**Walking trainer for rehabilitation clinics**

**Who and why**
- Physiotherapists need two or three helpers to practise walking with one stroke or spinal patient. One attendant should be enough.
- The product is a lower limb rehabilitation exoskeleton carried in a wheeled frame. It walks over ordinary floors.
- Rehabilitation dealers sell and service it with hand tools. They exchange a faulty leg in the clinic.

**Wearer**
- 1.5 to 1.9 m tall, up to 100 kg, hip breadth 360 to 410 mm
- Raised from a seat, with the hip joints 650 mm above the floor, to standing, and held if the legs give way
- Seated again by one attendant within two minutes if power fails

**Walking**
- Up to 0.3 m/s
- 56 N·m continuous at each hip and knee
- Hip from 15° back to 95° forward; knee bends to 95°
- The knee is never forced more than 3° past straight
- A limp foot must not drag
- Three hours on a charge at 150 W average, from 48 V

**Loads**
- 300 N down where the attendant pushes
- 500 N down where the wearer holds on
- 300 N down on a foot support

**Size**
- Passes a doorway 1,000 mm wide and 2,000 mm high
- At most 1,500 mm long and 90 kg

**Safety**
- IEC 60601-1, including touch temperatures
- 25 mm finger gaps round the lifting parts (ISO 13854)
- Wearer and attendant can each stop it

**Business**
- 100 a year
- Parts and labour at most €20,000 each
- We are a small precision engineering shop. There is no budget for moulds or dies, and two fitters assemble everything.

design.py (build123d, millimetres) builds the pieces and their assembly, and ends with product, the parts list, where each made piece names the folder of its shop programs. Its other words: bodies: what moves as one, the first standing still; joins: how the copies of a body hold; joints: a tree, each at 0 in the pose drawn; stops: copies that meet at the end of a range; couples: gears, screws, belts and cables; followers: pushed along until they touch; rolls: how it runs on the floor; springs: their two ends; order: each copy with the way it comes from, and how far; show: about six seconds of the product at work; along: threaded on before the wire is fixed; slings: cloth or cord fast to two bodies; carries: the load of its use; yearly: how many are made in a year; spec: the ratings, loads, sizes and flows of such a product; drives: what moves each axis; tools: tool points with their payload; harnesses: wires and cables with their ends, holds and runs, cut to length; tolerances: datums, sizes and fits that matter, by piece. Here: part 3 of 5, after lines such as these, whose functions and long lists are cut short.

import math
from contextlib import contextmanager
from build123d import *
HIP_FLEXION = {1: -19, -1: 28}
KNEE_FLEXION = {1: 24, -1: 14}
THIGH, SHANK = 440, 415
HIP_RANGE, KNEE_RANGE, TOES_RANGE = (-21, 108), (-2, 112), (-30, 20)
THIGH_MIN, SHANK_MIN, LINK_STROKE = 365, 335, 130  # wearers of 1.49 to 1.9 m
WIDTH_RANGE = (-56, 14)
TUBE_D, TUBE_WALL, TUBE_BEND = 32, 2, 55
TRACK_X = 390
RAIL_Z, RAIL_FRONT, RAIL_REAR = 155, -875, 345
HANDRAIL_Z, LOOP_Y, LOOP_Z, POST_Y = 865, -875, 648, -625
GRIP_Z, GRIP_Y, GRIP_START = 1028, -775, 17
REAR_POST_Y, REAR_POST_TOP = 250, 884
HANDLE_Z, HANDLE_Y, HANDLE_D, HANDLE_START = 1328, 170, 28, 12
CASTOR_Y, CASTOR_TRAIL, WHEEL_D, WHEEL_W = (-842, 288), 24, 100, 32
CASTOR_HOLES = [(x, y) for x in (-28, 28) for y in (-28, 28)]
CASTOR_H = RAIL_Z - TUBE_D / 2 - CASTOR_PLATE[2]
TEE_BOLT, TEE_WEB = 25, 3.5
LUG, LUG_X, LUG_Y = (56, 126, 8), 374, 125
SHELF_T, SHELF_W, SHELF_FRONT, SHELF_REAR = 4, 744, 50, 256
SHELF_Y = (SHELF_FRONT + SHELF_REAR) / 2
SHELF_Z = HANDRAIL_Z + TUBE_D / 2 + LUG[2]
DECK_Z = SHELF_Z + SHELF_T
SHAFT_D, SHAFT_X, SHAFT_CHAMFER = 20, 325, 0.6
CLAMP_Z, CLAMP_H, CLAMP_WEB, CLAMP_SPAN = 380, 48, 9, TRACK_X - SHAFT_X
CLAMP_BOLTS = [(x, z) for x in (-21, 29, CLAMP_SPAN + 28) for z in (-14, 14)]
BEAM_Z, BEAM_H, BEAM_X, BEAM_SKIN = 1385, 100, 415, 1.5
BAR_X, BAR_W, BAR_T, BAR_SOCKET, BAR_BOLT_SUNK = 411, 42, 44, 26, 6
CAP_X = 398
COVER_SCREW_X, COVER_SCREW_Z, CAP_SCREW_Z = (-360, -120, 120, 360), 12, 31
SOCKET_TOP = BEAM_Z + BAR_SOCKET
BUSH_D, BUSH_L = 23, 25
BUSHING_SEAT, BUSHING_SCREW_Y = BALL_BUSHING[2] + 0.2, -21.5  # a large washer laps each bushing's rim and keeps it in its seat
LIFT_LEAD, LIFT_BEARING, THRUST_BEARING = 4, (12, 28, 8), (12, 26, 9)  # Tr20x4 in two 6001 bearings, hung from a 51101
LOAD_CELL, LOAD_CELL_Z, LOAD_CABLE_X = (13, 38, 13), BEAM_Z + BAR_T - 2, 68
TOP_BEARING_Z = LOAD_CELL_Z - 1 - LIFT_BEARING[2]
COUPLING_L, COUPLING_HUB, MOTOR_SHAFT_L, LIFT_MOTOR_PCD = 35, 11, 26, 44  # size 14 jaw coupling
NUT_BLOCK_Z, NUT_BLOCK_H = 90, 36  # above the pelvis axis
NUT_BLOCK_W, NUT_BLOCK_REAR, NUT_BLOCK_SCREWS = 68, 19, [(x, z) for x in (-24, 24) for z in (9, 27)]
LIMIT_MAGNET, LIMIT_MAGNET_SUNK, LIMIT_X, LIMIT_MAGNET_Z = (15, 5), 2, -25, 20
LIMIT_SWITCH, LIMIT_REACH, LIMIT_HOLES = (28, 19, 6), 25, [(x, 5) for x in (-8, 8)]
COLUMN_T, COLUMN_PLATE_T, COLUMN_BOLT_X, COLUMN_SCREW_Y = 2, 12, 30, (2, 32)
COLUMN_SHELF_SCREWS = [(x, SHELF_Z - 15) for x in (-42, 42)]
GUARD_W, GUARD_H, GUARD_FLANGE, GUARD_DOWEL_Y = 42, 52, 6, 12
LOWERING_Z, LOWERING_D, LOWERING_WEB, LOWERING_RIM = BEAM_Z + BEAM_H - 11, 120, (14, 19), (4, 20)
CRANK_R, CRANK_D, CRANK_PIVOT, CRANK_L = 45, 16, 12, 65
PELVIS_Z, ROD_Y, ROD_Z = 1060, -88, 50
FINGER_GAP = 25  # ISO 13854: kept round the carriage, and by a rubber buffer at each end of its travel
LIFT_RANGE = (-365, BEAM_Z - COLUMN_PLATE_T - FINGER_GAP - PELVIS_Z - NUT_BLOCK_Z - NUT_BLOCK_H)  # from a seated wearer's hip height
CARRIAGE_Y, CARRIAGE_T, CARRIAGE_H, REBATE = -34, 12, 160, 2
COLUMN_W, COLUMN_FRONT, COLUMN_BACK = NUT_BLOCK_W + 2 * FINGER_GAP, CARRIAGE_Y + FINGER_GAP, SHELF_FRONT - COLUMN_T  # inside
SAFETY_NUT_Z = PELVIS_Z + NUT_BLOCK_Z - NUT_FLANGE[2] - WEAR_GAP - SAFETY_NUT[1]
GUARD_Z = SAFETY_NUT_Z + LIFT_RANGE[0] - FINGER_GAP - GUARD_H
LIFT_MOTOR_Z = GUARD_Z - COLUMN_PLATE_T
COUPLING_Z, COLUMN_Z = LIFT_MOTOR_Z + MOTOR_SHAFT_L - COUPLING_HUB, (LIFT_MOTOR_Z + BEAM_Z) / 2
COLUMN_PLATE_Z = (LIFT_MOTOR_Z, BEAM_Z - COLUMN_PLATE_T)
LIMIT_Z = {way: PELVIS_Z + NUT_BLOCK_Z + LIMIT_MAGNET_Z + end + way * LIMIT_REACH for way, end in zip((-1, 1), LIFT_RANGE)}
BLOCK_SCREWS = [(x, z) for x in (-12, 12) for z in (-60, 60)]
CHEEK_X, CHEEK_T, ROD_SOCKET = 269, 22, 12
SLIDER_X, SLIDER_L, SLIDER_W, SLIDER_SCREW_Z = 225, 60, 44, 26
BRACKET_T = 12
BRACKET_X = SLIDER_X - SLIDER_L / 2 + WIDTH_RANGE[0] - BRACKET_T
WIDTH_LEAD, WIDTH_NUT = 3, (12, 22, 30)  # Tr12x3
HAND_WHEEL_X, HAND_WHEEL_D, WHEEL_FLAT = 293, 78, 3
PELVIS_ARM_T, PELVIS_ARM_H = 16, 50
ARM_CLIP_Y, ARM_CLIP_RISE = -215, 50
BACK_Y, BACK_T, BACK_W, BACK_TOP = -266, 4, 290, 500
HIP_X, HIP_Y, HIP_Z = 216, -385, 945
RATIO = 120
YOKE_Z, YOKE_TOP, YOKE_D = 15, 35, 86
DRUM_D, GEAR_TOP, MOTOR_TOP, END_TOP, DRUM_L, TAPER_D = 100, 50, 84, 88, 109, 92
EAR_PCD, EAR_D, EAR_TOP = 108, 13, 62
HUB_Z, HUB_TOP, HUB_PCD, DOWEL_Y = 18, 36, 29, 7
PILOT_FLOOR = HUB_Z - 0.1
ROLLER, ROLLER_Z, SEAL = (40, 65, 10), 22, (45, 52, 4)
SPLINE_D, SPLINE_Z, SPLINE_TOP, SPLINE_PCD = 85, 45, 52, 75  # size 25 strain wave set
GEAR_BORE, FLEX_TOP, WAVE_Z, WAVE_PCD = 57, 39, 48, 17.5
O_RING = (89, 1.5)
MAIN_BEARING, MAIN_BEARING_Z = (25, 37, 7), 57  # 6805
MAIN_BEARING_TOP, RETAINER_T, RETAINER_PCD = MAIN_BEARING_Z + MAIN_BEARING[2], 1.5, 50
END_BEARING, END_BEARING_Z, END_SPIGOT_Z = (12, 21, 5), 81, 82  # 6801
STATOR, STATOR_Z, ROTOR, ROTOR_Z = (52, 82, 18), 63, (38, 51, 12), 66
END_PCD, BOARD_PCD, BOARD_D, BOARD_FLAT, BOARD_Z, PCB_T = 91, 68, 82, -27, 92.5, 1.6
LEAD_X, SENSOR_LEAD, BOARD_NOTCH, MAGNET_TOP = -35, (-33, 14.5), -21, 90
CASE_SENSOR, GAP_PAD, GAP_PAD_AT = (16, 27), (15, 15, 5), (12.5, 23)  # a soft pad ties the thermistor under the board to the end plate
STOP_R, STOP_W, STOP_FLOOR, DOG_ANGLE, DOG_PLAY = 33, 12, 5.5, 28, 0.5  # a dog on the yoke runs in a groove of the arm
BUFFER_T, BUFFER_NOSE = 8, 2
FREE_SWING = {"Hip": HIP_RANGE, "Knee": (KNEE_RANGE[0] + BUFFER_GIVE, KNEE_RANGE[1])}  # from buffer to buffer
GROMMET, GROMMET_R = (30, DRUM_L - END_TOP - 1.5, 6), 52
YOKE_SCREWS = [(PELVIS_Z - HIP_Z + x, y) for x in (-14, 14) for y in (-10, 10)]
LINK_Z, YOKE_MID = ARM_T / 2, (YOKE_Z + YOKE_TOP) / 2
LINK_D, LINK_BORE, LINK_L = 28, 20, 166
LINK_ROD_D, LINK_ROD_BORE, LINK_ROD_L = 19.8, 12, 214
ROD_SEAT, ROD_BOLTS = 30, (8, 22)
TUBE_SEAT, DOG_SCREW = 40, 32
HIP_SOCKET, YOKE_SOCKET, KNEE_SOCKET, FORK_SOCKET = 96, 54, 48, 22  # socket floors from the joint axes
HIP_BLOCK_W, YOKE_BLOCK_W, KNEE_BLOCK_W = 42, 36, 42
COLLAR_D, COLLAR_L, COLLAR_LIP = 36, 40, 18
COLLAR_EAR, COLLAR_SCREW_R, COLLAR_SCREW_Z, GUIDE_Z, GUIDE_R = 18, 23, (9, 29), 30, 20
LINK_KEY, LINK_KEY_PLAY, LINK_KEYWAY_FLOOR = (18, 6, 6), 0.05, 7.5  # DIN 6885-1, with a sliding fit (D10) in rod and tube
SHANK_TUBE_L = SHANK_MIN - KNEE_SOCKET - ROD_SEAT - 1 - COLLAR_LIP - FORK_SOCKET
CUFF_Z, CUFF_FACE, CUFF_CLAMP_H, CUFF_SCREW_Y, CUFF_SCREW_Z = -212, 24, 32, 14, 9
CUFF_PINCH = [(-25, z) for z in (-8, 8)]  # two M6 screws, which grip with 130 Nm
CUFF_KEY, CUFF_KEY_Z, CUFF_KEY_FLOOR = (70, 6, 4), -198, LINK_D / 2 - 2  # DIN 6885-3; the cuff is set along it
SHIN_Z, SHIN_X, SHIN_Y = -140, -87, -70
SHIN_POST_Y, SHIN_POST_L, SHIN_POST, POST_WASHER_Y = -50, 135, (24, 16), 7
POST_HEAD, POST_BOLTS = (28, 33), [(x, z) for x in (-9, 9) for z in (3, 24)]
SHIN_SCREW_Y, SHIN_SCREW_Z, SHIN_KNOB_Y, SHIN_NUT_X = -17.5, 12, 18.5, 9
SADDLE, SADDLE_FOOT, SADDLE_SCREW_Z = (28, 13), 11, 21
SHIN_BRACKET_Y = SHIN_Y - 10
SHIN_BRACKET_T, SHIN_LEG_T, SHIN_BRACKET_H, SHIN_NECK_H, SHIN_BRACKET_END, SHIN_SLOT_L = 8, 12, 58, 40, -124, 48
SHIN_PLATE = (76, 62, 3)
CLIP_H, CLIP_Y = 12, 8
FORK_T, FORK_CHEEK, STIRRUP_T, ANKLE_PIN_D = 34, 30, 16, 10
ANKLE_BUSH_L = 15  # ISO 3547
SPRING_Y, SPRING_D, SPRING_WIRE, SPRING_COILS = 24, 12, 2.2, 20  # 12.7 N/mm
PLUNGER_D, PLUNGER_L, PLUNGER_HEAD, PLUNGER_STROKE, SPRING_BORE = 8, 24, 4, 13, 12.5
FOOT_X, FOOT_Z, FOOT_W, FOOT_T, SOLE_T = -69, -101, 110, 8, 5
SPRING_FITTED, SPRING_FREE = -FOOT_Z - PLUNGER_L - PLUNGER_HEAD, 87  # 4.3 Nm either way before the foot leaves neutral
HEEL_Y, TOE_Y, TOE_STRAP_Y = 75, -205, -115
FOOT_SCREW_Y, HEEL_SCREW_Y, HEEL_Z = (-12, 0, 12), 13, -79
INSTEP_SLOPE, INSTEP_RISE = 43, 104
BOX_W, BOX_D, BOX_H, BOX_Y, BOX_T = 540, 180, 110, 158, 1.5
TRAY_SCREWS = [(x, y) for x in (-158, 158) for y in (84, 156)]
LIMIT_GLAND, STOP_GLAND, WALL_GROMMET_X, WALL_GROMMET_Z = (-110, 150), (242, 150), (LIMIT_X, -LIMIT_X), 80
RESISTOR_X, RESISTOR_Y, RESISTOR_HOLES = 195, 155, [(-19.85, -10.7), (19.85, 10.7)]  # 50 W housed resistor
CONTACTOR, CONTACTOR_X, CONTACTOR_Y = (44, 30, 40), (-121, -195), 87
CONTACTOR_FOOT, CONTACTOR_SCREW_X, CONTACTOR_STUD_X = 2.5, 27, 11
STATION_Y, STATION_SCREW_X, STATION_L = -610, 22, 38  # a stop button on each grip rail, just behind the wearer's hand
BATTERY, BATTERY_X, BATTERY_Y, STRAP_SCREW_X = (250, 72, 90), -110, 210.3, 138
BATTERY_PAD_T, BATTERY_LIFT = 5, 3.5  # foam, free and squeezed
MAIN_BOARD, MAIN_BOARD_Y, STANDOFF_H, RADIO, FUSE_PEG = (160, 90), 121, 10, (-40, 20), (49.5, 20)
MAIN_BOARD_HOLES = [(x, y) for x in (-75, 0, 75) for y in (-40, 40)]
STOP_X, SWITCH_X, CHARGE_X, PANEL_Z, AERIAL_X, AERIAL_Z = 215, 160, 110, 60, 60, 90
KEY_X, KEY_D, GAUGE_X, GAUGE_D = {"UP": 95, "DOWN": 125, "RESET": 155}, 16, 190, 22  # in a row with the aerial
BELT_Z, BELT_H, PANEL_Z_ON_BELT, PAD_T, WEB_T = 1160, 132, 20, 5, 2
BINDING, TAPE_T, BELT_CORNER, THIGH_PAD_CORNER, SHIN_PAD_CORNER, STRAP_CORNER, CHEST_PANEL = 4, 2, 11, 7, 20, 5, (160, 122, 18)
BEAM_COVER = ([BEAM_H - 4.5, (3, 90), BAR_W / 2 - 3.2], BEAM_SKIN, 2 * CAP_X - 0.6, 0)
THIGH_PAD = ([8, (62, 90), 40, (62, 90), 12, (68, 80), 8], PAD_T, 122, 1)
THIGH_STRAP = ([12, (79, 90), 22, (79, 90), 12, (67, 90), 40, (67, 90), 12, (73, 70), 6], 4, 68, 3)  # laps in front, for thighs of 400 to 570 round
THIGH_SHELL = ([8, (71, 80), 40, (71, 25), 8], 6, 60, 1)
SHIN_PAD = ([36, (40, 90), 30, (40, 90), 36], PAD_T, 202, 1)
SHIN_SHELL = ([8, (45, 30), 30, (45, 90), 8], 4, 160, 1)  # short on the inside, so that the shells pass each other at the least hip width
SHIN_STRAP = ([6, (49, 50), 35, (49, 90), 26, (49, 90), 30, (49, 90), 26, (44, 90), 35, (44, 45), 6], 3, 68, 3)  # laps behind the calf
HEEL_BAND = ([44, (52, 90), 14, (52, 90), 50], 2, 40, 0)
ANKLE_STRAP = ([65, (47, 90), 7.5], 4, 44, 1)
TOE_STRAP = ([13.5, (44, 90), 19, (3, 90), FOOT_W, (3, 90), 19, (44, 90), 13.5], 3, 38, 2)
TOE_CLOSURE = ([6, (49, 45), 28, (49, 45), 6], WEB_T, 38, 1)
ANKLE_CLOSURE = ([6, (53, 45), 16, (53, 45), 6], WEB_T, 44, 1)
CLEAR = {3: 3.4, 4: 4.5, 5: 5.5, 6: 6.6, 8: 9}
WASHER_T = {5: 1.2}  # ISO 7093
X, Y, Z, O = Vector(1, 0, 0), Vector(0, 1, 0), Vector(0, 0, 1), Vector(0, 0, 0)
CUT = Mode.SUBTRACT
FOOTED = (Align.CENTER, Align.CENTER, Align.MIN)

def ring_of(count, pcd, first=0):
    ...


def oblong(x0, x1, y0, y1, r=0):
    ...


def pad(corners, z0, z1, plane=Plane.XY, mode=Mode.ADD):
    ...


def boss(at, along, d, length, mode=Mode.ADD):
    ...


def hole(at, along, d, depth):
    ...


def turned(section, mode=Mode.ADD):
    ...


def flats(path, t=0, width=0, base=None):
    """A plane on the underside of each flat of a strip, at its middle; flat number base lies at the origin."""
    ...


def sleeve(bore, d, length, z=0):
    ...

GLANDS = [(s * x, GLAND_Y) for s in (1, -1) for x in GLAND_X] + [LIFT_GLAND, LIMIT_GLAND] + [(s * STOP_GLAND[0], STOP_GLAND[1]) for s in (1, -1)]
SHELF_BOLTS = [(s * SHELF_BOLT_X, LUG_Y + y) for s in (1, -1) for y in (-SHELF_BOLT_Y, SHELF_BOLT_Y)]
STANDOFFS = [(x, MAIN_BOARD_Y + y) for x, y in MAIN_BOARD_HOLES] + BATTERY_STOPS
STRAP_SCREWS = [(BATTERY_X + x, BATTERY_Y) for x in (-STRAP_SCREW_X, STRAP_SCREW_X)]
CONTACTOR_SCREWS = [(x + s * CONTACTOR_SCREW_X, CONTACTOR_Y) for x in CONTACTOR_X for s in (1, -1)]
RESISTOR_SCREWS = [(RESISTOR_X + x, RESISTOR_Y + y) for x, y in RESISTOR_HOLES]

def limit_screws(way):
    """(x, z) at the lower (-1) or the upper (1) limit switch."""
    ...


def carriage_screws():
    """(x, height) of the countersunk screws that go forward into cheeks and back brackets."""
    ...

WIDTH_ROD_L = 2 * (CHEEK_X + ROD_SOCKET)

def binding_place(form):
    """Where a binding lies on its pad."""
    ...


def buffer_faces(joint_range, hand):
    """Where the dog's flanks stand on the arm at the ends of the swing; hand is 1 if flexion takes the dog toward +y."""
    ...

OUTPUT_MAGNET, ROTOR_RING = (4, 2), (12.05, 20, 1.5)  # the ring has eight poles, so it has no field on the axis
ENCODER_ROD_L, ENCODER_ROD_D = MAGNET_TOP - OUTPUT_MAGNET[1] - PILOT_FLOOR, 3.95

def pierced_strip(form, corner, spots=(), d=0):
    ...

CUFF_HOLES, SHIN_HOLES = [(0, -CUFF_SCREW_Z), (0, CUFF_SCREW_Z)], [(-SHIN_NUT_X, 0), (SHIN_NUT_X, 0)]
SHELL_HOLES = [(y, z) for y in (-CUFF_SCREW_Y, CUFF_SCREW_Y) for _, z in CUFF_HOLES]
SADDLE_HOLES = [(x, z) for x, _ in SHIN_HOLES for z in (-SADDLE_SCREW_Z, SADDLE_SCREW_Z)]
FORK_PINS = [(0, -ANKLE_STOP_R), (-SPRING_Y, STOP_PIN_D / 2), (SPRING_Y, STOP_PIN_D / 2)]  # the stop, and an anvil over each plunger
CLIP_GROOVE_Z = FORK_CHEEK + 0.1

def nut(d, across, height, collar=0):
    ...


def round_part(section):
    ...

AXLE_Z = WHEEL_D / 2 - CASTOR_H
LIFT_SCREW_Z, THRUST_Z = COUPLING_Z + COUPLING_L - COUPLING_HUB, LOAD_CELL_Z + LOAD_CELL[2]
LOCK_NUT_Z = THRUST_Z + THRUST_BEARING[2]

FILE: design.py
def make_wave_generator():
    with BuildPart() as part:
        turned([(10, WAVE_Z), (42, WAVE_Z), (42, 45.7), (62.3, 45.7), (62.3, SPLINE_TOP), (10, SPLINE_TOP)])
        for x, y in ring_of(4, WAVE_PCD):
            hole((x, y, WAVE_Z), Z, CLEAR[3], 5)
    return part.part


def make_thumb_screw(d, length, wings=False):
    with BuildPart() as part:
        turned([(0, -length), (d, -length, 0.5), (d, 0), (10, 0), (10, 6)] + ([(10, 16, 2), (0, 16)] if wings else [(18, 6), (18, 14, 2), (0, 14)]))
        if wings:
            pad([(-5, 6), (5, 6), (15, 12, 3), (15, 22, 4), (0, 15), (-15, 22, 4), (-15, 12, 3)], -2.5, 2.5, Plane.XZ)
    return part.part


def parallel_key(length, width, height, tight=0):
    with BuildPart() as part:
        with BuildSketch():
            SlotOverall(length + tight, width + tight)
        extrude(amount=height)
    return part.part


def make_gap_pad():
    with BuildPart() as part:
        Box(*GAP_PAD, align=FOOTED)
    return part.part


def make_buckle(bar, form):
    """A body between two cheeks, and a round bar at each end; the bars lie at z = 0."""
    _, t, width, _ = form
    half, body = width / 2 + 0.5, bar - 2 * t - 1
    with BuildPart() as part:
        pad(oblong(-body, body, -half, half), -2 * t, 2 * t)
        for s in (1, -1):
            pad(oblong(-bar - t - 1, bar + t + 1, -2 * t, 2 * t, t), s * (half + 2) - 2, s * (half + 2) + 2, Plane.XZ)
            boss((s * bar, -half, 0), Y, 2 * t, 2 * half)
    return part.part


def make_gland(cable):
    with BuildPart() as part:
        add(nut(cable, 15, 3.5))
        turned([(cable, -8), (12, -8), (12, 5.5), (16.8, 5.5), (16.8, 17), (12, 22), (cable, 22)])
    return part.part


def make_battery():
    with BuildPart() as part:
        Box(*BATTERY, align=FOOTED)
        fillet(part.edges(), 2)
    return part.part


def make_stop_button():
    return round_part([(0, -34), (22, -34), (22, 0), (29, 0), (29, 8, 1), (18, 8), (18, 18), (40, 18, 1), (40, 31, 4), (0, 31)])


STATION_H, STATION_STEM = 40, 16


def make_stop_station():
    """A stop button's box, with a saddle for a tube that runs along y."""
    with BuildPart() as part:
        pad(oblong(-27, 27, -STATION_L / 2, STATION_L / 2, 6), 0.5, STATION_H / 2 + 2)
        pad(oblong(-19, 19, -STATION_L / 2, STATION_L / 2, 6), 0.5, STATION_H)
        hole((0, 0, STATION_H), -Z, STATION_STEM + 0.2, 10)
        hole((0, 0, STATION_H - 8), -Z, STATION_STEM + 4.2, 2)
        hole((0, -30, 0), Y, TUBE_D, 60)
        for x in (-STATION_SCREW_X, STATION_SCREW_X):
            hole((x, 0, 0), Z, 4, 14)
    return part.part


def make_station_button():
    return round_part([(0, -10), (STATION_STEM + 4, -10), (STATION_STEM + 4, -8), (STATION_STEM, -8), (STATION_STEM, 5), (30, 5, 1), (30, 15, 3), (0, 15)])


def panel_unit(d, face):
    """A key or a gauge, from the outside of its panel."""
    return round_part([(0, -22), (d, -22), (d, 0), (d + 3, 0), (d + 3, 2, 1), (d - 3, 2), (d - 3, face), (0, face)])


def make_station_clamp():
    with BuildPart() as part:
        boss((0, -12, 0), Y, TUBE_D + 4, 24)
        pad(oblong(-27, 27, -12, 12, 2), -3, 0)
        split(bisect_by=Plane.XY.offset(-0.5), keep=Keep.BOTTOM)
        hole((0, -12, 0), Y, TUBE_D, 24)
        for x in (-STATION_SCREW_X, STATION_SCREW_X):
            hole((x, 0, 0), -Z, CLEAR[4], 3)
    return part.part


def make_limit_switch():
    length, width, t = LIMIT_SWITCH
    with BuildPart() as part:
        pad(oblong(-length / 2, length / 2, -width / 2, width / 2, 1), 0, t)
        for x, y in LIMIT_HOLES:
            hole((x, y, 0), Z, CLEAR[3], t)
    return part.part


def make_brake_resistor():
    with BuildPart() as part:
        pad(oblong(-25, 25, -14.5, 14.5, 2), 0, 2.5)
        pad(oblong(-7.5, 7.5, 0, 16, 2), -25, 25, Plane.YZ)
        for x, y in RESISTOR_HOLES:
            hole((x, y, 0), Z, CLEAR[3], 2.5)
    return part.part


def make_contactor():
    length, width, height = CONTACTOR
    with BuildPart() as part:
        pad(oblong(-length / 2, length / 2, -width / 2, width / 2, 3), 0, height)
        pad(oblong(-CONTACTOR_SCREW_X - 5, CONTACTOR_SCREW_X + 5, -7, 7, 4), 0, CONTACTOR_FOOT)
        pad(oblong(-1, 1, -width / 2, width / 2), height, height + 10)
        for s in (1, -1):
            boss((s * CONTACTOR_STUD_X, 0, height), Z, 4, 9)
            hole((s * CONTACTOR_SCREW_X, 0, 0), Z, CLEAR[4], CONTACTOR_FOOT)
    return part.part


def make_tie_mount():
    with BuildPart() as part:
        pad(oblong(-9.5, 9.5, -9.5, 9.5, 2), 0, 1.5)
        pad(oblong(-4, 4, -4, 4), 0, 4.5)
        pad(oblong(-2, 2, -4, 4), 1.5, 3.2, mode=CUT)
    return part.part


def hook_and_loop(closure):
    """A mated pair of tapes under one half of a closure."""
    (_, (radius, angle), flat, *_), _, width, _ = closure
    return pierced_strip(([flat / 2 - 0.5, (radius - TAPE_T, angle), 1], TAPE_T, width, 0), 0)


def make_rocker_switch():
    with BuildPart() as part:
        pad(oblong(-9.5, 9.5, -6.35, 6.35), -11, 0)
        pad(oblong(-10.5, 10.5, -7.5, 7.5), 0, 2)
        pad([(-8, 2), (8, 2), (8, 5), (-8, 3)], -5, 5, Plane.XZ)
        for x in (-3.9, 3.1):
            pad(oblong(x, x + 0.8, -2.4, 2.4), -17, -11)
    return part.part


def make_e_clip():
    with BuildPart() as part:
        sleeve(8, 16, 1)
        pad(oblong(0, 8, -3.3, 3.3), 0, 1, mode=CUT)
    return part.part


def make_o_ring():
    with BuildPart() as part:
        Torus(sum(O_RING) / 2, O_RING[1] / 2)
    return part.part


# ================================================================ Layout, in the order of assembly
# Screws in the drums are class 12.9. All that have no lock nut and are no setting go in with medium thread locker.
PLACES, BODIES, STEPS, GROUPS = {}, {"frame": []}, [[]], []
JOINS, JOINTS, STOPS, COUPLES, DRIVES, SPRINGS, FOLLOWERS, SLINGS, WHEELS, TOOLS, STANDARD = [], [], [], [], [], [], [], [], [], [], {}
SIDE, HAND = {1: "left", -1: "right"}, {1: "", -1: " mirrored"}
OFF_THE_FLOOR = {"lift": 120}
SCREW_KINDS = {"Cap": "ISO4762", "Button": "ISO7380", "Countersunk": "ISO10642", "Set": "ISO4026"}


def listed(v):
    return [round(c, 4) + 0 for c in Vector(v)]


def step(copies, way=None, travel=0, **how):
    STEPS[-1].append({"put": copies, **({"from": listed(way), "travel": travel} if travel else {}), **how})


@contextmanager
def group(name):
    """Steps that are done aside."""
    STEPS.append([])
    yield "@" + name
    GROUPS.append({"group": name, "steps": STEPS.pop()})

class Link:
    """A frame on a body. Sizes are given for the left side; side = -1 mirrors them."""

    def __init__(self, body, place=Location(), side=1):
        self.body, self.place, self.side = body, place, side

    def point(self, p):
        x, y, z = p
        return (self.place * Pos(self.side * x, y, z)).position

    def way(self, v):
        return self.point(v) - self.point(O)

    def at(self, p, z=Z, x=None):
        return Plane(self.point(p), x_dir=self.way(x if x is not None else Y if abs(z.X) > 0.9 else X), z_dir=self.way(z)).location

    def sub(self, p=O, z=Z, x=None, body=None):
        return Link(body or self.body, self.at(p, z, x))

    def moved(self, body, p=O, pitch=0):
        return Link(body, self.place * Pos(self.side * Vector(p).X, Vector(p).Y, Vector(p).Z) * Rot(pitch, 0, 0), self.side)

    def copy(self, piece, p=O, z=Z, x=None, **joins):
        PLACES.setdefault(piece, []).append(self.at(p, z, x))
        name = f"{piece}-{len(PLACES[piece])}"
        BODIES.setdefault(self.body, []).append(name)
        JOINS.extend([name, other, how] for how, others in joins.items() for other in ([others] if isinstance(others, str) else others))
        return name

    def put(self, copies, come=None, **how):
        """One step; come is the way and the distance from which the copies arrive."""
        step(copies, *((self.way(come).normalized(), round(come.length)) if come is not None else ()), **how)

    def fit(self, piece, p=O, z=Z, x=None, come=None, **joins):
        name = self.copy(piece, p, z, x, **joins)
        self.put([name], come)
        return name

    def wrap(self, piece, p, z, x, **joins):
        name = self.copy(piece, p, z, x, **joins)
        self.put([name], in_place="wound")
        return name

    def bound(self, piece, form, p, z, x=None, come=None, **joins):
        """A pad with the binding of its edge; without come, it is wrapped round what is there."""
        place = self.sub(p, z, x)
        rim = Link(self.body, place.place * binding_place(form))
        if come is None:
            name = place.wrap(piece, O, Z, X, **joins)
            rim.wrap(piece + " binding", O, Z, X, sew=name)
            return name
        with group(f"{piece.lower()} {len(PLACES.get(piece, ())) + 1}") as sewn:
            name = place.fit(piece, **joins)
            rim.wrap(piece + " binding", O, Z, X, sew=name)
        self.put([sewn], come)
        return name

    def several(self, piece, points, z, travel, **joins):
        names = [self.copy(piece, p, z, **joins) for p in points]
        self.put(names, z * travel)
        return names

    def screws(self, kind, d, length, points, z=Z, clear=25):
        piece = f"{kind} screw M{d}x{length}"
        STANDARD[piece] = f"{SCREW_KINDS[kind]} M{d}x{length}"
        return self.several(piece, points, z, length + clear)

    def washered(self, d, length, points, z=Z):
        """Button screws on large washers."""
        self.several(f"Large washer M{d}", points, z, 20)
        self.screws("Button", d, length, [Vector(p) + z * WASHER_T[d] for p in points], z)

    def joint(self, name, kind, moves, p, axis, **more):
        JOINTS.append({"name": name, "type": kind, "on": self.body, "moves": moves.body, "at": listed(self.point(p)), "axis": listed(self.way(axis)), **more})


def on_circle(count, pcd, z, first=0):
    return [(x, y, z) for x, y in ring_of(count, pcd, first)]


def bearing(name, outer, inner, z, come, housing, shaft):
    """Both rings in one step."""
    rings = [outer.copy(name + " outer", (0, 0, z), **housing), inner.copy(name + " inner", (0, 0, z), **shaft)]
    outer.put(rings, come)
    return rings


frame = Link("frame")
SIDES = {s: Link("frame", Pos(s * TRACK_X, 0, 0), s) for s in SIDE}


def weld_side(side):
    """MIG-welded in a jig."""
    with group(f"{SIDE[side.side]} side frame") as welded:
        rail = side.fit("Lower rail", (0, 0, RAIL_Z), Y, Z)
        for y in CASTOR_Y:
            side.fit("Castor plate", (0, y, CASTOR_H), come=-40 * Z, weld=rail)
        upright = side.fit("Upright", (0, 0, RAIL_Z), come=40 * Z, weld=rail)
        side.fit("Handrail", (0, 0, HANDRAIL_Z), Z, -Y, come=40 * (Z - Y), weld=[rail, upright])
        tie = side.fit("Shelf rail", (0, 0, HANDRAIL_Z), Y, come=40 * Y, weld=upright)
        post = side.fit("Rear post", (0, REAR_POST_Y, RAIL_Z), come=40 * (Z + Y), weld=[rail, tie])
        side.fit("Shelf lug", (LUG_X - TRACK_X, LUG_Y, SHELF_Z - LUG[2]), come=40 * Z, weld=tie)
    return welded, rail, upright, post


def dress_side(side, rail, upright, post):
    for p, z, tube in (((0, RAIL_FRONT, RAIL_Z), -Y, rail), ((0, RAIL_REAR, RAIL_Z), Y, rail), ((0, REAR_POST_Y, REAR_POST_TOP), Z, post)):
        side.fit("Tube plug", p, z, come=30 * z, press=tube)
    side.fit("Tube insert", (0, 0, SOCKET_TOP), come=50 * Z, press=upright)
    for end, y, kind in zip(("front", "rear"), CASTOR_Y, ("Castor", "Brake castor")):
        name = f"{SIDE[side.side]} {end}"
        top, fork, wheel = (side.sub((0, y, CASTOR_H), Z, side.side * X, body) for body in ("frame", name + " fork", name + " wheel"))
        axle = (0, CASTOR_TRAIL, AXLE_Z)
        unit = [top.copy(kind + " top"), fork.copy(kind + " fork"), wheel.copy(kind + " wheel", axle, X)]
        top.put(unit, -40 * Z)
        top.screws("Button", 6, 10, [(x, y, -3) for x, y in CASTOR_HOLES], -Z)
        top.joint(name + " swivel", "hinge", fork, (0, 0, -13), Z)
        fork.joint(name + " wheel", "hinge", wheel, axle, X)
        WHEELS.append([name + " wheel", unit[2]])
    tees = [(side.sub((0, 0, GRIP_Z), -Y, Z), upright), (side.sub((0, GRIP_Y, HANDRAIL_Z), Z, Y), upright.replace("Upright", "Handrail"))]
    grip = side.fit("Grip rail", (0, 0, GRIP_Z), Z, -Y, come=60 * X)
    for tee, tube in tees:
        for s in (1, -1):
            tee.fit("Tee clamp", O, Z, s * X, come=40 * s * Y, clamp=[tube, grip])
        tee.screws("Button", 5, 12, [(x, TEE_WEB, TEE_BOLT) for x in (-TEE_BOLT, TEE_BOLT)], Y)
        tee.several("Dome nut M5", [(x, -TEE_WEB, TEE_BOLT) for x in (-TEE_BOLT, TEE_BOLT)], -Y, 30)


def build_frame():
    sides = [weld_side(side) for side in SIDES.values()]
    frame.put([sides[0][0]])
    frame.put([sides[1][0]], -100 * X)
    frame.fit("Push handle", (-TRACK_X, 0, HANDLE_Z), X, Y, come=60 * Y, weld=[s[2] for s in sides])
    for side, tubes in zip(SIDES.values(), sides):
        dress_side(side, *tubes[1:])
    frame.fit("Shelf", (0, SHELF_Y, SHELF_Z), Z, Y, come=80 * Z)
    frame.screws("Button", 8, 12, [(x, y, DECK_Z) for x, y in SHELF_BOLTS])
    for k, side in enumerate(SIDES.values(), 1):
        station, rail = side.moved("frame", (0, STATION_Y, GRIP_Z)), f"Grip rail-{k}"
        station.put([station.copy("Stop station", clamp=rail), station.copy("Station button", (0, 0, STATION_H))], 40 * Z)
        station.fit("Station clamp", come=-40 * Z, clamp=rail)
        station.screws("Button", 4, 12, [(x, 0, -3) for x in (-STATION_SCREW_X, STATION_SCREW_X)], -Z)


def build_enclosure():
    floor, rear = DECK_Z + BOX_T, BOX_Y + BOX_D / 2
    for (x, y), kind in zip(GLANDS, ("Power", "Bus", "Power", "Bus", "Lift", "Limit", "Stop", "Stop")):
        frame.fit(kind + " gland", (x, y, SHELF_Z), -Z, come=-40 * Z)
    with group("tray") as tray_group:
        tray = frame.fit("Tray", (0, BOX_Y, DECK_Z), Z, Y)
        frame.several("Standoff", [(x, y, DECK_Z) for x, y in STANDOFFS], Z, -20, press=tray)
    frame.put([tray_group], 150 * Z)
    frame.screws("Button", 4, 6, [(x, y, floor) for x, y in TRAY_SCREWS])
    row = [("Aerial", AERIAL_X), *(("Panel key", x) for x in KEY_X.values()), ("Battery gauge", GAUGE_X)]
    for piece, x, z in [("Stop button", STOP_X, PANEL_Z), ("Charge socket", CHARGE_X, PANEL_Z)] + [(*spot, AERIAL_Z) for spot in row]:
        frame.fit(piece, (x, rear, DECK_Z + z), Y, come=60 * Y)
        frame.fit(piece + " nut", (x, rear - BOX_T, DECK_Z + z), -Y, come=-50 * Y)
    frame.fit("Power switch", (SWITCH_X, rear, DECK_Z + PANEL_Z), Y, come=40 * Y, snap=tray)
    frame.fit("Brake resistor", (RESISTOR_X, RESISTOR_Y, floor), come=130 * Z)
    frame.screws("Button", 3, 8, [(x, y, floor + 2.5) for x, y in RESISTOR_SCREWS])
    frame.several("Contactor", [(x, CONTACTOR_Y, floor) for x in CONTACTOR_X], Z, 130)
    frame.screws("Button", 4, 8, [(x, y, floor + CONTACTOR_FOOT) for x, y in CONTACTOR_SCREWS], clear=BOX_H)
    frame.several("Wall grommet", [(x, BOX_Y - BOX_D / 2, DECK_Z + WALL_GROMMET_Z) for x in WALL_GROMMET_X], Y, -20, snap=tray)
    frame.fit("Main board", (0, MAIN_BOARD_Y, DECK_Z + STANDOFF_H), come=130 * Z)
    frame.screws("Button", 3, 6, [(x, MAIN_BOARD_Y + y, DECK_Z + STANDOFF_H + PCB_T) for x, y in MAIN_BOARD_HOLES], clear=BOX_H)
    frame.several("Battery pad", [(BATTERY_X + x, BATTERY_Y, floor) for x in (-100, 100)], Z, 130, glue=tray)
    frame.fit("Battery", (BATTERY_X, BATTERY_Y, floor + BATTERY_LIFT), come=130 * Z)
    frame.fit("Battery strap", (BATTERY_X, BATTERY_Y, floor + BATTERY_LIFT + BATTERY[2]), come=130 * Z)
    frame.screws("Button", 4, 8, [(x, y, floor + BOX_T) for x, y in STRAP_SCREWS])


carriage = Link("carriage")
SLIDERS = {s: Link(f"{SIDE[s]} slider", Location(), s) for s in SIDE}
CLIPS, DRUMS = {}, {}


def cable_clip(name, link, p, z, x):
    place = link.sub(p, z, x)
    CLIPS[name] = (place.fit("Cable clip", come=30 * Z), place)
    place.screws("Button", 4, 20, [(0, 0, CLIP_H)])


def build_slider(link):
    with group(link.body) as built:
        block = link.fit("Slider", (SLIDER_X, ROD_Y, PELVIS_Z), X, Y)
        for e in (1, -1):
            link.several("Slide bush", [(SLIDER_X + e * (SLIDER_L / 2 - BUSH_L), ROD_Y, PELVIS_Z + z) for z in (-ROD_Z, ROD_Z)], e * X, 40, press=block)
        screw_nut = link.fit("Width nut", (SLIDER_X - WIDTH_NUT[2] / 2, ROD_Y, PELVIS_Z), X, come=60 * X)
        link.screws("Set", 5, 10, [(SLIDER_X, ROD_Y + WIDTH_NUT[1] / 2 + 10, PELVIS_Z)], Y)
        link.fit("Pelvis arm", (SLIDER_X, HIP_Y, PELVIS_Z), X, Y, come=-30 * Y)
        link.screws("Cap", 8, 50, [(SLIDER_X, ROD_Y + SLIDER_W / 2 - 10, PELVIS_Z + z) for z in (-SLIDER_SCREW_Z, SLIDER_SCREW_Z)], Y)
    return built, block, screw_nut


def build_pelvis():
    wheel, axis = Link("width screw"), Vector(0, ROD_Y, PELVIS_Z)
    sliders = {s: build_slider(link) for s, link in SLIDERS.items()}
    carriage.joint("width wheel", "hinge", wheel, axis, X, range=[360 * w / WIDTH_LEAD for w in WIDTH_RANGE], holds_by=["Width screw-1", "Width nut-1"])
    with group("width slide") as slide:
        carriage.put([carriage.copy("Width rod", axis + Vector(-WIDTH_ROD_L / 2, 0, z), X) for z in (-ROD_Z, ROD_Z)] + [wheel.copy("Width screw", axis, X, Z)])
        for s, (built, block, screw_nut) in sliders.items():
            side, name = Link("carriage", Pos(axis), s), f"{SIDE[s]} width"
            bracket = side.fit("Back bracket", (BRACKET_X + BRACKET_T * (s < 0), 0, 0), s * X, Y, come=220 * X)
            side.put([built], 160 * X)
            with group(f"{SIDE[s]} cheek") as bushed:
                cheek = side.fit("End cheek", (CHEEK_X, 0, 0), X, Y)
                side.fit("Flange bush", (CHEEK_X, 0, 0), X, come=-30 * X, press=cheek)
            side.put([bushed], 70 * X)
            side.screws("Button", 8, 25, [(CHEEK_X + CHEEK_T, 0, z) for z in (-ROD_Z, ROD_Z)], X)
            side.joint(name, "slide", SLIDERS[s], (SLIDER_X, 0, 0), X, range=list(WIDTH_RANGE))
            STOPS.extend({"joint": name, "at": at, "between": [block, other]} for at, other in zip(WIDTH_RANGE, (bracket, cheek)))
            COUPLES.append({"follows": name, "drive": "width wheel", "ratio": WIDTH_LEAD / 360, "between": [screw_nut, "Width screw-1"], "unit": True})
        wheel.fit("Hand wheel", axis + X * HAND_WHEEL_X, X, Z, come=40 * X)
        wheel.screws("Set", 4, 8, [axis + Vector(HAND_WHEEL_X + 5, 0, WHEEL_FLAT + 8)])
    front = CARRIAGE_Y - CARRIAGE_T
    with group("pelvis") as pelvis:
        carriage.put([slide])
        carriage.fit("Carriage plate", (0, CARRIAGE_Y, PELVIS_Z), -Y, come=40 * Y)
        carriage.screws("Countersunk", 6, 25, [(x, CARRIAGE_Y, PELVIS_Z + z) for x, z in carriage_screws()], Y)
        for s in SIDE:
            block = carriage.fit("Bush block", (s * SHAFT_X, 0, PELVIS_Z), come=40 * Y)
            for e in (1, -1):
                carriage.fit("Ball bushing", (s * SHAFT_X, 0, PELVIS_Z + e * (CARRIAGE_H / 2 - BUSHING_SEAT)), e * Z, come=60 * e * Z, press=block)
                carriage.washered(5, 10, [(s * SHAFT_X, BUSHING_SCREW_Y, PELVIS_Z + e * CARRIAGE_H / 2)], e * Z)
            carriage.screws("Button", 6, 25, [(s * SHAFT_X + x, front, PELVIS_Z + z) for x, z in BLOCK_SCREWS], -Y)
        under = PELVIS_Z + NUT_BLOCK_Z
        block = carriage.fit("Nut block", (0, 0, under), come=40 * Y)
        carriage.fit("Limit magnet", (LIMIT_X, NUT_BLOCK_REAR - LIMIT_MAGNET_SUNK, under + LIMIT_MAGNET_Z), Y, come=20 * Y, glue=block)
        carriage.screws("Button", 6, 25, [(x, front, under + z) for x, z in NUT_BLOCK_SCREWS], -Y)
    return pelvis


TIE_MOUNTS = [(x, z) for x in WALL_GROMMET_X for z in (1270, 1160, 1050)] + [(20, LIFT_MOTOR_Z + 30), (20, SHELF_Z - 90)]  # (x, z) on the column's back


def build_column():
    with group("lift column") as built:
        column = frame.fit("Lift column", (0, SHELF_FRONT, COLUMN_Z), -Y)
        for way, z in LIMIT_Z.items():  # each is set in its slots to open 3 short of the buffer
            frame.fit("Limit switch", (LIMIT_X, SHELF_FRONT, z), Y, way * Z, come=30 * Y)
            frame.screws("Button", 3, 12, [(x, COLUMN_BACK, z) for x, z in limit_screws(way)], -Y)
            frame.several("Nut M3", [(x, SHELF_FRONT + LIMIT_SWITCH[2], z) for x, z in limit_screws(way)], Y, 20)
        frame.put([frame.copy("Tie mount", (x, SHELF_FRONT, z), Y, Z, glue=column) for x, z in TIE_MOUNTS], 20 * Y)
    return built


def screw_column(z):
    for s in SIDE:
        frame.screws("Button", 5, 12, [(s * (COLUMN_W / 2 + COLUMN_T), y, z + COLUMN_PLATE_T / 2) for y in COLUMN_SCREW_Y], s * X)


def build_crank(spindle):
    base = spindle.moved(spindle.body, (CRANK_R, 0, LOWERING_Z + LOWERING_WEB[1]))
    grip = base.moved("crank grip", (0, 0, CRANK_PIVOT))
    with group("lowering wheel") as built:
        spindle.fit("Lowering wheel", (0, 0, LOWERING_Z))
        base.put(crank := [base.copy("Crank base"), grip.copy("Crank grip", O, -X, Z)], 40 * Z)
        spindle.screws("Countersunk", 5, 10, [(CRANK_R, 0, LOWERING_Z + LOWERING_WEB[0])], -Z)
    base.joint("crank", "hinge", grip, (0, 0, CRANK_PIVOT), Y, range=[0, 90], holds_by=crank)
    return built


def build_lift():
    spindle, top = Link("lift screw"), BEAM_Z + BAR_T
    for s in SIDE:
        side = Link("frame", Pos(s * SHAFT_X, 0, CLAMP_Z), s)
        side.fit("Guide shaft", (0, 0, -CLAMP_H / 2), come=-60 * Y)
        for e in (1, -1):
            side.fit("Shaft clamp", O, e * s * Z, come=40 * e * Y)
        side.screws("Button", 5, 25, [(x, -CLAMP_WEB, z) for x, z in CLAMP_BOLTS], -Y)
        side.several("Lock nut M5", [(x, CLAMP_WEB, z) for x, z in CLAMP_BOLTS], Y, 30)
    with group("lift drive") as drive:
        frame.put(motor := [frame.copy("Lift motor", (0, 0, LIFT_MOTOR_Z)), spindle.copy("Lift motor shaft", (0, 0, LIFT_MOTOR_Z - 14))])
        plate = frame.fit("Column plate", (0, 0, LIFT_MOTOR_Z), come=40 * Z)
        frame.several("Dowel 4x16", [(s * COLUMN_BOLT_X, GUARD_DOWEL_Y, GUARD_Z + GUARD_FLANGE - 16) for s in SIDE], Z, 30, press=plate)
        frame.screws("Cap", 5, 16, on_circle(4, LIFT_MOTOR_PCD, LIFT_MOTOR_Z + COLUMN_PLATE_T / 2, 45))
        coupling = spindle.fit("Coupling", (0, 0, COUPLING_Z), come=40 * Z, clamp=motor[1])
        guard = frame.fit("Coupling guard", (0, 0, GUARD_Z), come=60 * Z)
        frame.screws("Button", 6, 16, [(s * COLUMN_BOLT_X, 0, GUARD_Z + GUARD_FLANGE) for s in SIDE])
        bearing("Bearing 6001", frame, spindle, GUARD_Z + GUARD_H - LIFT_BEARING[2], 30 * Z, {"press": guard}, {})
        frame.fit("Lift buffer", (0, 0, GUARD_Z + GUARD_H), come=40 * Z, glue=guard)
        frame.put([build_column()], 80 * Y)
        screw_column(LIFT_MOTOR_Z)
    frame.put([drive], -120 * Y)
    frame.screws("Button", 4, 8, [(x, COLUMN_BACK, z) for x, z in COLUMN_SHELF_SCREWS], -Y)
    lead_screw = spindle.copy("Lift screw", (0, 0, LIFT_SCREW_Z), clamp=coupling)
    lift_nut, safety_nut = carriage.copy("Lift nut", (0, 0, PELVIS_Z + NUT_BLOCK_Z)), carriage.copy("Safety nut", (0, 0, SAFETY_NUT_Z))
    frame.put([lead_screw, lift_nut, safety_nut], 700 * Z)
    frame.put([build_pelvis()], 480 * Z)
    with group("column head") as head:
        plate = frame.fit("Column plate", (0, 0, COLUMN_PLATE_Z[1]))
        frame.fit("Lift buffer", (0, 0, COLUMN_PLATE_Z[1] - FINGER_GAP), come=-40 * Z, glue=plate)
    frame.put([head], 170 * Z)
    screw_column(COLUMN_PLATE_Z[1])
    bar = frame.fit("Top bar", (0, 0, BEAM_Z), come=130 * Z)
    frame.screws("Cap", 6, 50, [(s * COLUMN_BOLT_X, 0, top - BAR_BOLT_SUNK) for s in SIDE])
    frame.screws("Cap", 8, 30, [(s * x, 0, top) for s in SIDE for x in (SHAFT_X, TRACK_X)])
    bearing("Bearing 6001", frame, spindle, TOP_BEARING_Z, 100 * Z, {"glue": bar}, {})  # in retaining compound
    frame.fit("Load cell", (0, 0, LOAD_CELL_Z), come=100 * Z, glue=bar)
    frame.put([frame.copy("Thrust bearing lower", (0, 0, THRUST_Z)), spindle.copy("Thrust bearing upper", (0, 0, THRUST_Z))], 80 * Z)
    for z in (LOCK_NUT_Z, LOCK_NUT_Z + 6):
        spindle.fit("Thin nut M12", (0, 0, z), come=80 * Z)
    frame.put([build_crank(spindle)], 40 * Z)
    spindle.screws("Set", 4, 8, [(WHEEL_FLAT + 8, 0, LOWERING_Z + 5)], X)
    for s in SIDE:
        skin = s * (BAR_W / 2 + BEAM_SKIN)
        frame.fit("Beam cover", (0, skin, BEAM_Z + BEAM_COVER[0][0] / 2), -s * Y, Z, come=50 * s * Y)
        frame.screws("Button", 4, 8, [(x, skin, BEAM_Z + COVER_SCREW_Z) for x in COVER_SCREW_X], s * Y)
        frame.fit("Beam cap", (s * CAP_X, 0, BEAM_Z), Z, s * X, come=40 * s * X)
        frame.screws("Button", 4, 12, [(s * BEAM_X, 0, BEAM_Z + CAP_SCREW_Z)], s * X)
    frame.joint("lift", "slide", carriage, (0, 0, PELVIS_Z), Z, range=list(LIFT_RANGE), holds_by=[lead_screw, lift_nut])
    STOPS.extend({"joint": "lift", "at": at, "between": pair} for at, pair in zip(LIFT_RANGE, ([safety_nut, "Lift buffer-1"], [lift_nut, "Lift buffer-2"])))
    frame.joint("lift screw", "hinge", spindle, (0, 0, TOP_BEARING_Z), Z)
    COUPLES.append({"follows": "lift screw", "drive": "lift", "ratio": -360 / LIFT_LEAD, "between": [lead_screw, lift_nut], "unit": True})
    DRIVES.append({"joint": "lift", "by": motor, "rated": 3000, "peak": 3500, "speed": 10})  # 1,350 N of weight, and 70 N of friction in the ball bushings and their seals


def build_drum(name, upper, lower, kind, joint_range, flexion, forward):
    """One hip or knee. upper and lower have their origin on the axis, in the middle plane of the output arm; forward is 1 if flexion swings the lower link forward."""
    s, origin = upper.side, (-LINK_Z, 0, 0)
    case, out, rotor = upper.sub(origin, X, Z), lower.sub(origin, X, Z), upper.sub(origin, X, Z, name + " rotor")
    ports = upper.sub(origin, X, Y if s > 0 else Z)  # clocked so that one hood looks up and one to the rear
    with group(name + " rotor") as rotor_group:
        shaft = rotor.fit("Rotor shaft")
        magnets = rotor.fit("Motor rotor", (0, 0, ROTOR_Z), come=-40 * Z, glue=shaft)
        bearing("Bearing 6801", case, rotor, END_BEARING_Z, 20 * Z, {}, {"press": shaft})
    with group(name + " motor") as motor:
        housing = case.fit("Motor housing")
        bearing("Bearing 6805", case, rotor, MAIN_BEARING_Z, -30 * Z, {"press": housing}, {"press": shaft})
        case.fit("Bearing retainer", (0, 0, MAIN_BEARING_Z - RETAINER_T), come=-30 * Z)
        case.screws("Button", 3, 6, on_circle(3, RETAINER_PCD, MAIN_BEARING_Z - RETAINER_T), -Z)
        stator = ports.fit("Motor stator", (0, 0, STATOR_Z), come=40 * Z, glue=housing)
        case.put([rotor_group], 50 * Z)
        case.fit("Wave spring", (0, 0, END_BEARING_Z + END_BEARING[2]), come=20 * Z)
        plate = ports.fit("End plate", come=30 * Z)
        case.screws("Countersunk", 3, 10, on_circle(4, END_PCD, END_TOP, 45))
        rotor.fit("Rotor magnet ring", (0, 0, MAGNET_TOP - ROTOR_RING[2]), come=20 * Z, glue=shaft)
        wave = rotor.fit("Wave generator", come=-30 * Z)
        rotor.screws("Cap", 3, 10, on_circle(4, WAVE_PCD, WAVE_Z), -Z)
        case.fit("O-ring", (0, 0, GEAR_TOP + 0.6), come=-30 * Z)
    with group(name + " arm") as buffered:
        arm, buffers = out.fit(kind + " arm" + HAND[s]), []
        for e, angle in zip((-1, 1), buffer_faces(FREE_SWING[kind], forward * s)):
            outward, onward = X.rotate(Axis.Z, angle), e * Y.rotate(Axis.Z, angle)
            buffers.append(out.fit("Stop buffer", outward * STOP_R + onward * BUFFER_NOSE + Z * STOP_FLOOR, Z, onward, come=30 * Z, glue=arm))
    with group(name) as drum:
        yoke = case.fit(kind + " yoke")
        case.fit("Lip seal", (0, 0, YOKE_Z + 1), come=-20 * Z, press=yoke)
        bearing("Crossed roller", case, out, ROLLER_Z, 30 * Z, {}, {})
        hub = out.fit("Output hub", O, Z, s * X, come=40 * Z)
        case.fit("Gear housing", come=30 * Z)
        case.screws("Cap", 4, 20, on_circle(8, SPLINE_PCD, ROLLER_Z, 22.5), -Z)
        out.fit("Dowel 4x16", (0, s * DOWEL_Y, HUB_Z - 8), come=-30 * Z, press=hub)
        out.put([buffered], -40 * Z)
        out.screws("Cap", 5, 25, on_circle(6, HUB_PCD, 7), -Z)
        rod = out.fit("Encoder rod", (0, 0, PILOT_FLOOR), come=40 * Z, glue=hub)
        out.fit("Output magnet", (0, 0, PILOT_FLOOR + ENCODER_ROD_L), come=20 * Z, glue=rod)
        flexspline = out.copy("Flexspline")
        case.put([case.copy("Circular spline"), flexspline], 70 * Z)
        out.screws("Cap", 5, 12, on_circle(6, HUB_PCD, FLEX_TOP, 30))
        case.screws("Cap", 4, 16, on_circle(8, SPLINE_PCD, SPLINE_TOP))
        case.put([motor], 60 * Z)
        case.screws("Cap", 4, 25, on_circle(4, EAR_PCD, EAR_TOP, 45))
        ports.fit("Gap pad", (*GAP_PAD_AT, END_TOP), come=20 * Z, glue=plate)
        board = ports.fit("Drive board", (0, 0, BOARD_Z), come=30 * Z)
        ports.screws("Button", 3, 8, on_circle(2, BOARD_PCD, BOARD_Z + PCB_T, 45))
        grommets = {}
        for way, looks in zip((X, Y), ("rear", "up")[::s]):
            used = kind == "Hip" or looks == "up"
            grommets[looks] = (ports.fit("Grommet" if used else "Blank grommet", way * GROMMET_R + Z * END_TOP, way, Z.cross(way), come=30 * Z, glue=plate), way)
    ends = [a - flexion for a in joint_range]
    upper.joint(name, "hinge", lower, (ROLLER_Z + 5 - LINK_Z, 0, 0), -forward * s * X, range=ends)
    extended, flexed = buffers[::forward * s]
    STOPS.extend({"joint": name, "at": at, "between": [stop, yoke]} for at, stop in zip(ends, (arm if kind == "Knee" else extended, flexed)))
    upper.joint(name + " rotor", "hinge", rotor, (ROTOR_Z, 0, 0), -forward * s * X)
    COUPLES.append({"follows": name + " rotor", "drive": name, "ratio": -RATIO, "between": [wave, flexspline], "unit": True})
    DRIVES.append({"joint": name, "by": [stator, magnets], "rated": 56, "peak": 109, "speed": 150})  # 0.7 and 1.35 Nm at 3,000 rpm, 67% through the reducer
    DRUMS[name] = dict(ports=ports, board=board, stator=stator, grommets=grommets)
    return drum


def fit_collar(link, mouth, way, tube):
    """The key goes through the tube's window into the rod. The collar comes over the rod's free end and shuts the key in; a button screw locates it.
    way points from the collar's mouth along the tube. Its hand is the one whose screws face away from the wearer."""
    place, hand = link.sub((0, 0, mouth), way, -Y), round(link.side * way.Z)
    key = place.fit("Link key", (0, hand * LINK_KEYWAY_FLOOR, GUIDE_Z), hand * Y, Z, come=20 * hand * Y)
    collar = place.fit("Link collar" + HAND[hand], come=-LINK_ROD_L * Z, clamp=tube)
    place.screws("Button", 5, 8, [(GUIDE_R, 0, GUIDE_Z)], X)
    place.screws("Cap", 5, 20, [(-COLLAR_SCREW_R, hand * COLLAR_EAR / 2, z) for z in COLLAR_SCREW_Z], hand * Y)
    return key, collar


def telescope(name, upper, lower, rod, key, collar, length, shortest):
    ends = [shortest - length, shortest + LINK_STROKE - length]
    upper.joint(name, "slide", lower, (0, 0, -240), -Z, range=ends, holds_by=[collar, rod], after=OFF_THE_FLOOR)
    STOPS.extend({"joint": name, "at": at, "between": [rod, key]} for at in ends)


# Each closure, and the chest panel, holds both ends of its strap by hook-and-loop: the loop tape is sewn to the strap, the hook tape to the closure.
# Belt, thigh and shin straps are faced with loop velour and lap over themselves, so their hook tapes hold at any girth.
def across(strap):
    """From the middle of a closed strap to the outside of its closure."""
    return flats(*strap)[0].origin.Z + TAPE_T + WEB_T


def close_strap(place, name, closure, ends):
    """place lies on the outside of the closure; ends are the strap's copies on its +x and -x."""
    tapes = [place.fit(name + " tape", (e * (closure[0][2] + 1) / 4, 0, WEB_T), Z, e * X, come=-12 * Z, sew=end) for e, end in zip((1, -1), ends)]
    place.fit(name + " closure", come=-12 * Z, sew=tapes)


def lap_strap(place, name, form, **joins):
    """A bound strap, with the hook tape under its outer end."""
    strap = place.bound(name + " strap", form, O, Z, X, **joins)
    Link(place.body, place.place * flats(*form)[0].location).wrap(name + " tape", (0, 0, form[1]), Z, X, sew=strap)
    return strap


def fit_plunger(foot, name, y):
    plunger = foot.moved(name, (0, y, 0))
    copy = plunger.fit("Ankle plunger", come=-110 * Z)
    spring = foot.fit("Ankle spring", (0, y, FOOT_Z), come=-90 * Z)
    foot.joint(name, "slide", plunger, (0, y, -PLUNGER_STROKE), -Z, range=[0, PLUNGER_STROKE])
    SPRINGS.append({"copy": spring, "from": [foot.body, listed(foot.point((0, y, FOOT_Z)))], "to": [name, listed(foot.point((0, y, FOOT_Z + SPRING_FITTED)))]})
    return name, copy

def build_foot(shank, lower, foot):
    s, name, top = foot.side, SIDE[foot.side], FOOT_Z
    with group(foot.body) as built:
        stirrup = foot.fit("Stirrup", O, s * X, Y)
        foot.fit("Ankle bush", (-ANKLE_BUSH_L / 2, 0, 0), X, come=30 * X, press=stirrup)
        plungers = [fit_plunger(foot, f"{name} {end} plunger", y) for end, y in (("toe", -SPRING_Y), ("heel", SPRING_Y))]
        plate = foot.fit("Foot plate", (FOOT_X, 0, top - FOOT_T / 2), -s * Z, Y, come=-30 * Z)
        foot.screws("Button", 5, 20, [(0, y, top - FOOT_T) for y in FOOT_SCREW_Y], -Z)
        for sole in ("Heel sole", "Toe sole"):
            foot.fit(sole, (FOOT_X, 0, top - FOOT_T - SOLE_T / 2), -s * Z, Y, come=-30 * Z, glue=plate)
        with group(name + " heel") as heel:
            band = foot.fit("Heel band", (-STIRRUP_T / 2, 0, HEEL_Z), -X, Y)
            foot.fit("Clinch nut M5", (2 * FOOT_X + STIRRUP_T / 2, -HEEL_SCREW_Y, HEEL_Z), -X, come=-20 * X, press=band)
        foot.put([heel], 120 * Z)
        foot.screws("Button", 5, 10, [(-STIRRUP_T / 2 - HEEL_BAND[1], HEEL_SCREW_Y, HEEL_Z)], -X)
    with group(name + " ankle") as ankle:
        fork = lower.fit("Ankle fork", O, Z, Y)
        tube = lower.fit("Shank tube", (0, 0, FORK_SOCKET), Z, -s * Y, come=60 * Z, glue=fork)
        for e in (1, -1):
            lower.screws("Button", 5, 10, [(0, e * HIP_BLOCK_W / 2, FORK_SOCKET + DOG_SCREW)], e * Y)
        lower.put([built], -60 * Z)
        lower.fit("Ankle pin", (-FORK_CHEEK / 2, 0, 0), X, come=-40 * X)
        lower.fit("E-clip", (CLIP_GROOVE_Z - FORK_CHEEK / 2, 0, 0), X, Z, come=-30 * Z, snap=f"Ankle pin-{len(PLACES['Ankle pin'])}")
        stop, *anvils = lower.several("Stop pin 5x30", [(-FORK_CHEEK / 2, y, z) for y, z in FORK_PINS], X, 40, press=fork)
        rod = shank.fit("Link rod", (0, 0, -KNEE_SOCKET), -Z, X, come=LINK_ROD_L * Z, glue=f"Knee arm{HAND[s]}-1")
        key, collar = fit_collar(lower, FORK_SOCKET + SHANK_TUBE_L + COLLAR_LIP, -Z, tube)
        under, eye = Vector(FOOT_X, TOE_STRAP_Y, top - FOOT_T - TOE_STRAP[1]), Vector(FOOT_X, -HEEL_SCREW_Y, HEEL_Z)
        strap = foot.wrap("Toe strap", under, Z, X, glue=plate)
        close_strap(foot.sub(under + Z * across(TOE_STRAP), -Z), "Toe", TOE_CLOSURE, [strap] * 2)
        instep, tongue = Z.rotate(Axis.X, INSTEP_SLOPE), ANKLE_STRAP[0][2] / 2 + 0.5
        inside = tongue - flats(*ANKLE_STRAP)[0].origin.X - ANKLE_STRAP[1]
        tongues = [foot.wrap("Ankle strap", eye + instep * INSTEP_RISE + X * e * tongue, -instep, -e * X) for e in (1, -1)]
        close_strap(foot.sub(eye + instep * (INSTEP_RISE + TAPE_T + WEB_T), -instep, X), "Ankle", ANKLE_CLOSURE, tongues)
        for e, length in ((1, 16), (-1, 10)):
            foot.washered(5, length, [eye + X * e * inside], -e * X)
    lower.joint(name + " ankle", "hinge", foot, O, -s * X, range=list(TOES_RANGE), holds_by=[plungers[0][1], anvils[0]], after=OFF_THE_FLOOR)
    STOPS.extend({"joint": name + " ankle", "at": at, "between": [stirrup, stop]} for at in TOES_RANGE)
    for (joint, plunger), anvil in zip(plungers, anvils):
        FOLLOWERS.append({"joint": joint, "between": [plunger, anvil], "toward": -1})
        STOPS.append({"joint": joint, "at": 0, "between": [plunger, stirrup]})
    TOOLS.append({"on": plate, "at": listed(foot.point((FOOT_X, 0, top))), "payload_kg": 6.5})  # a 16 kg leg, as its moment about the hip
    return ankle, (rod, key, collar)


def fit_thigh_cuff(thigh):
    face = -CUFF_FACE - THIGH_SHELL[1]
    thigh.fit("Thigh shell", (-CUFF_FACE, 0, CUFF_Z), -X, -Y, come=-40 * X)
    thigh.screws("Button", 5, 16, [(face, y, CUFF_Z + z) for y, z in SHELL_HOLES], -X)
    strap = lap_strap(thigh.sub((face, 0, CUFF_Z), -X, -Y), "Thigh", THIGH_STRAP)
    thigh.washered(5, 20, [(face - THIGH_STRAP[1], y, CUFF_Z + z) for y, z in CUFF_HOLES], -X)
    thigh.bound("Thigh pad", THIGH_PAD, (face - THIGH_STRAP[1], 0, CUFF_Z), -X, -Y, sew=strap)


def fit_shin_cuff(shank):
    s, post, outside = shank.side, shank.moved(shank.body, (0, SHIN_POST_Y, 0)), SHIN_POST[1] / 2 + SHIN_LEG_T
    with group(SIDE[s] + " shin cuff") as cuff:
        post.fit("Shin slider", (0, 0, SHIN_Z), -s * Z, Y)
        shank.fit("Shin bracket", (0, SHIN_BRACKET_Y, SHIN_Z), s * Z, come=30 * X)
        post.screws("Cap", 5, 30, [(outside, SHIN_SCREW_Y, SHIN_Z + z) for z in (-SHIN_SCREW_Z, SHIN_SCREW_Z)], X)
    shank.put([cuff], -80 * Z)
    post.washered(5, 10, [(0, POST_WASHER_Y, -KNEE_SOCKET - SHIN_POST_L)], -Z)
    post.fit("Wing screw", (outside, SHIN_KNOB_Y, SHIN_Z), X, Z, come=40 * X)
    outer = SHIN_BRACKET_Y + SADDLE[1]
    inner = outer + SHIN_SHELL[1]
    with group(SIDE[s] + " shin shell") as padded:
        shell = shank.fit("Shin shell", (SHIN_X, outer, SHIN_Z), Y)
        lap_strap(shank.sub((SHIN_X, SHIN_Y, SHIN_Z), Y, X), "Shin", SHIN_STRAP, glue=shell)
        shank.fit("Shin saddle", (SHIN_X, SHIN_BRACKET_Y, SHIN_Z), Y, come=-30 * Y)
        shank.screws("Countersunk", 4, 16, [(SHIN_X + x, inner, SHIN_Z + z) for x, z in SADDLE_HOLES], Y)
        shank.bound("Shin pad", SHIN_PAD, (SHIN_X, inner, SHIN_Z), Y, X, glue=shell)
    shank.put([padded], 80 * Y)
    front = SHIN_BRACKET_Y - SHIN_BRACKET_T - SHIN_PLATE[2]
    shank.fit("Shin plate", (SHIN_X, front, SHIN_Z), Y, come=-30 * Y)
    shank.washered(5, 20, [(SHIN_X - SHIN_NUT_X, front, SHIN_Z)], -Y)
    shank.fit("Large washer M5", (SHIN_X + SHIN_NUT_X, front, SHIN_Z), -Y, come=-20 * Y)
    shank.fit("Thumb screw", (SHIN_X + SHIN_NUT_X, front - WASHER_T[5], SHIN_Z), -Y, come=-30 * Y)


def build_leg(s):
    name, slider = SIDE[s], SLIDERS[s]
    hip = slider.moved(slider.body, (HIP_X + LINK_Z, HIP_Y, HIP_Z))
    thigh = hip.moved(name + " thigh", O, -HIP_FLEXION[s])
    lower_thigh = thigh.moved(name + " lower thigh", (0, 0, -THIGH))
    knee = lower_thigh.moved(lower_thigh.body, (LINK_Z - YOKE_MID, 0, 0))
    shank = knee.moved(name + " shank", O, KNEE_FLEXION[s])
    lower_shank = shank.moved(name + " lower shank", (0, 0, -SHANK))
    hip_drum = build_drum(name + " hip", hip, thigh, "Hip", HIP_RANGE, HIP_FLEXION[s], 1)
    knee_drum = build_drum(name + " knee", knee, shank, "Knee", KNEE_RANGE, KNEE_FLEXION[s], -1)
    ankle, shank_slide = build_foot(shank, lower_shank, lower_shank.moved(name + " foot"))
    with group(name + " knee with post") as middle:
        frame.put([knee_drum])
        shank.fit("Shin post", (0, SHIN_POST_Y, -KNEE_SOCKET), Z, Y, come=-40 * Y)
        shank.screws("Cap", 5, 50, [(x, SHIN_POST_Y - SHIN_POST[0] / 2, -KNEE_SOCKET - z) for x, z in POST_BOLTS], -Y)
    with group(name + " leg") as leg:
        frame.put([hip_drum])
        tube = thigh.fit("Link tube", (0, 0, -HIP_SOCKET), -Z, s * Y, come=-60 * Z, glue=f"Hip arm{HAND[s]}-1")
        for e in (1, -1):
            thigh.screws("Button", 5, 10, [(0, e * HIP_BLOCK_W / 2, -HIP_SOCKET - DOG_SCREW)], e * Y)
        thigh.fit("Cuff key", (CUFF_KEY_FLOOR, 0, CUFF_KEY_Z), X, Z, come=20 * X, press=tube)
        thigh.fit("Cuff clamp", (0, 0, CUFF_Z), s * Z, Y, come=-100 * Z, clamp=tube)
        thigh.screws("Cap", 6, 25, [(COLLAR_EAR / 2, y, CUFF_Z + z) for y, z in CUFF_PINCH], X)
        cable_clip(name + " thigh", thigh, (0, CUFF_FACE, CUFF_Z), Y, s * Z)
        rod = lower_thigh.fit("Link rod", (0, 0, YOKE_SOCKET), Z, X, come=-LINK_ROD_L * Z, glue=f"Knee yoke-{len(PLACES['Knee yoke'])}")
        key, collar = fit_collar(thigh, -HIP_SOCKET - LINK_L - COLLAR_LIP, Z, tube)
        thigh.put([middle], -200 * Z)
        lower_thigh.screws("Cap", 5, 30, [(0, -s * (YOKE_BLOCK_W / 2 - 4), YOKE_SOCKET + z) for z in ROD_BOLTS], -s * Y)
        telescope(name + " thigh length", thigh, lower_thigh, rod, key, collar, THIGH, THIGH_MIN)
        fit_thigh_cuff(thigh)
        fit_shin_cuff(shank)
        shank.put([ankle], -100 * Z)
        shank.screws("Cap", 5, 55, [(0, KNEE_BLOCK_W / 2, -KNEE_SOCKET - z) for z in ROD_BOLTS], Y)
        telescope(name + " shank length", shank, lower_shank, *shank_slide, SHANK, SHANK_MIN)
    slider.put([leg], path=[listed(slider.way(4 * X)), [0, -900, 0]])
    slider.screws("Cap", 6, 25, [(HIP_X + YOKE_TOP - 7, HIP_Y + y, HIP_Z + z) for z, y in YOKE_SCREWS], X)
    rise = math.radians(ARM_CLIP_RISE)
    cable_clip(name + " arm", slider, (SLIDER_X + PELVIS_ARM_T / 2, ARM_CLIP_Y, PELVIS_Z), X, Vector(0, -math.cos(rise), math.sin(rise)))


def bolt_cloth(spots):
    carriage.washered(5, 16, [(x, BACK_Y - PAD_T, z) for x, z in spots], -Y)
    carriage.several("Lock nut M5", [(x, BACK_Y + BACK_T, z) for x, z in spots], Y, 20)
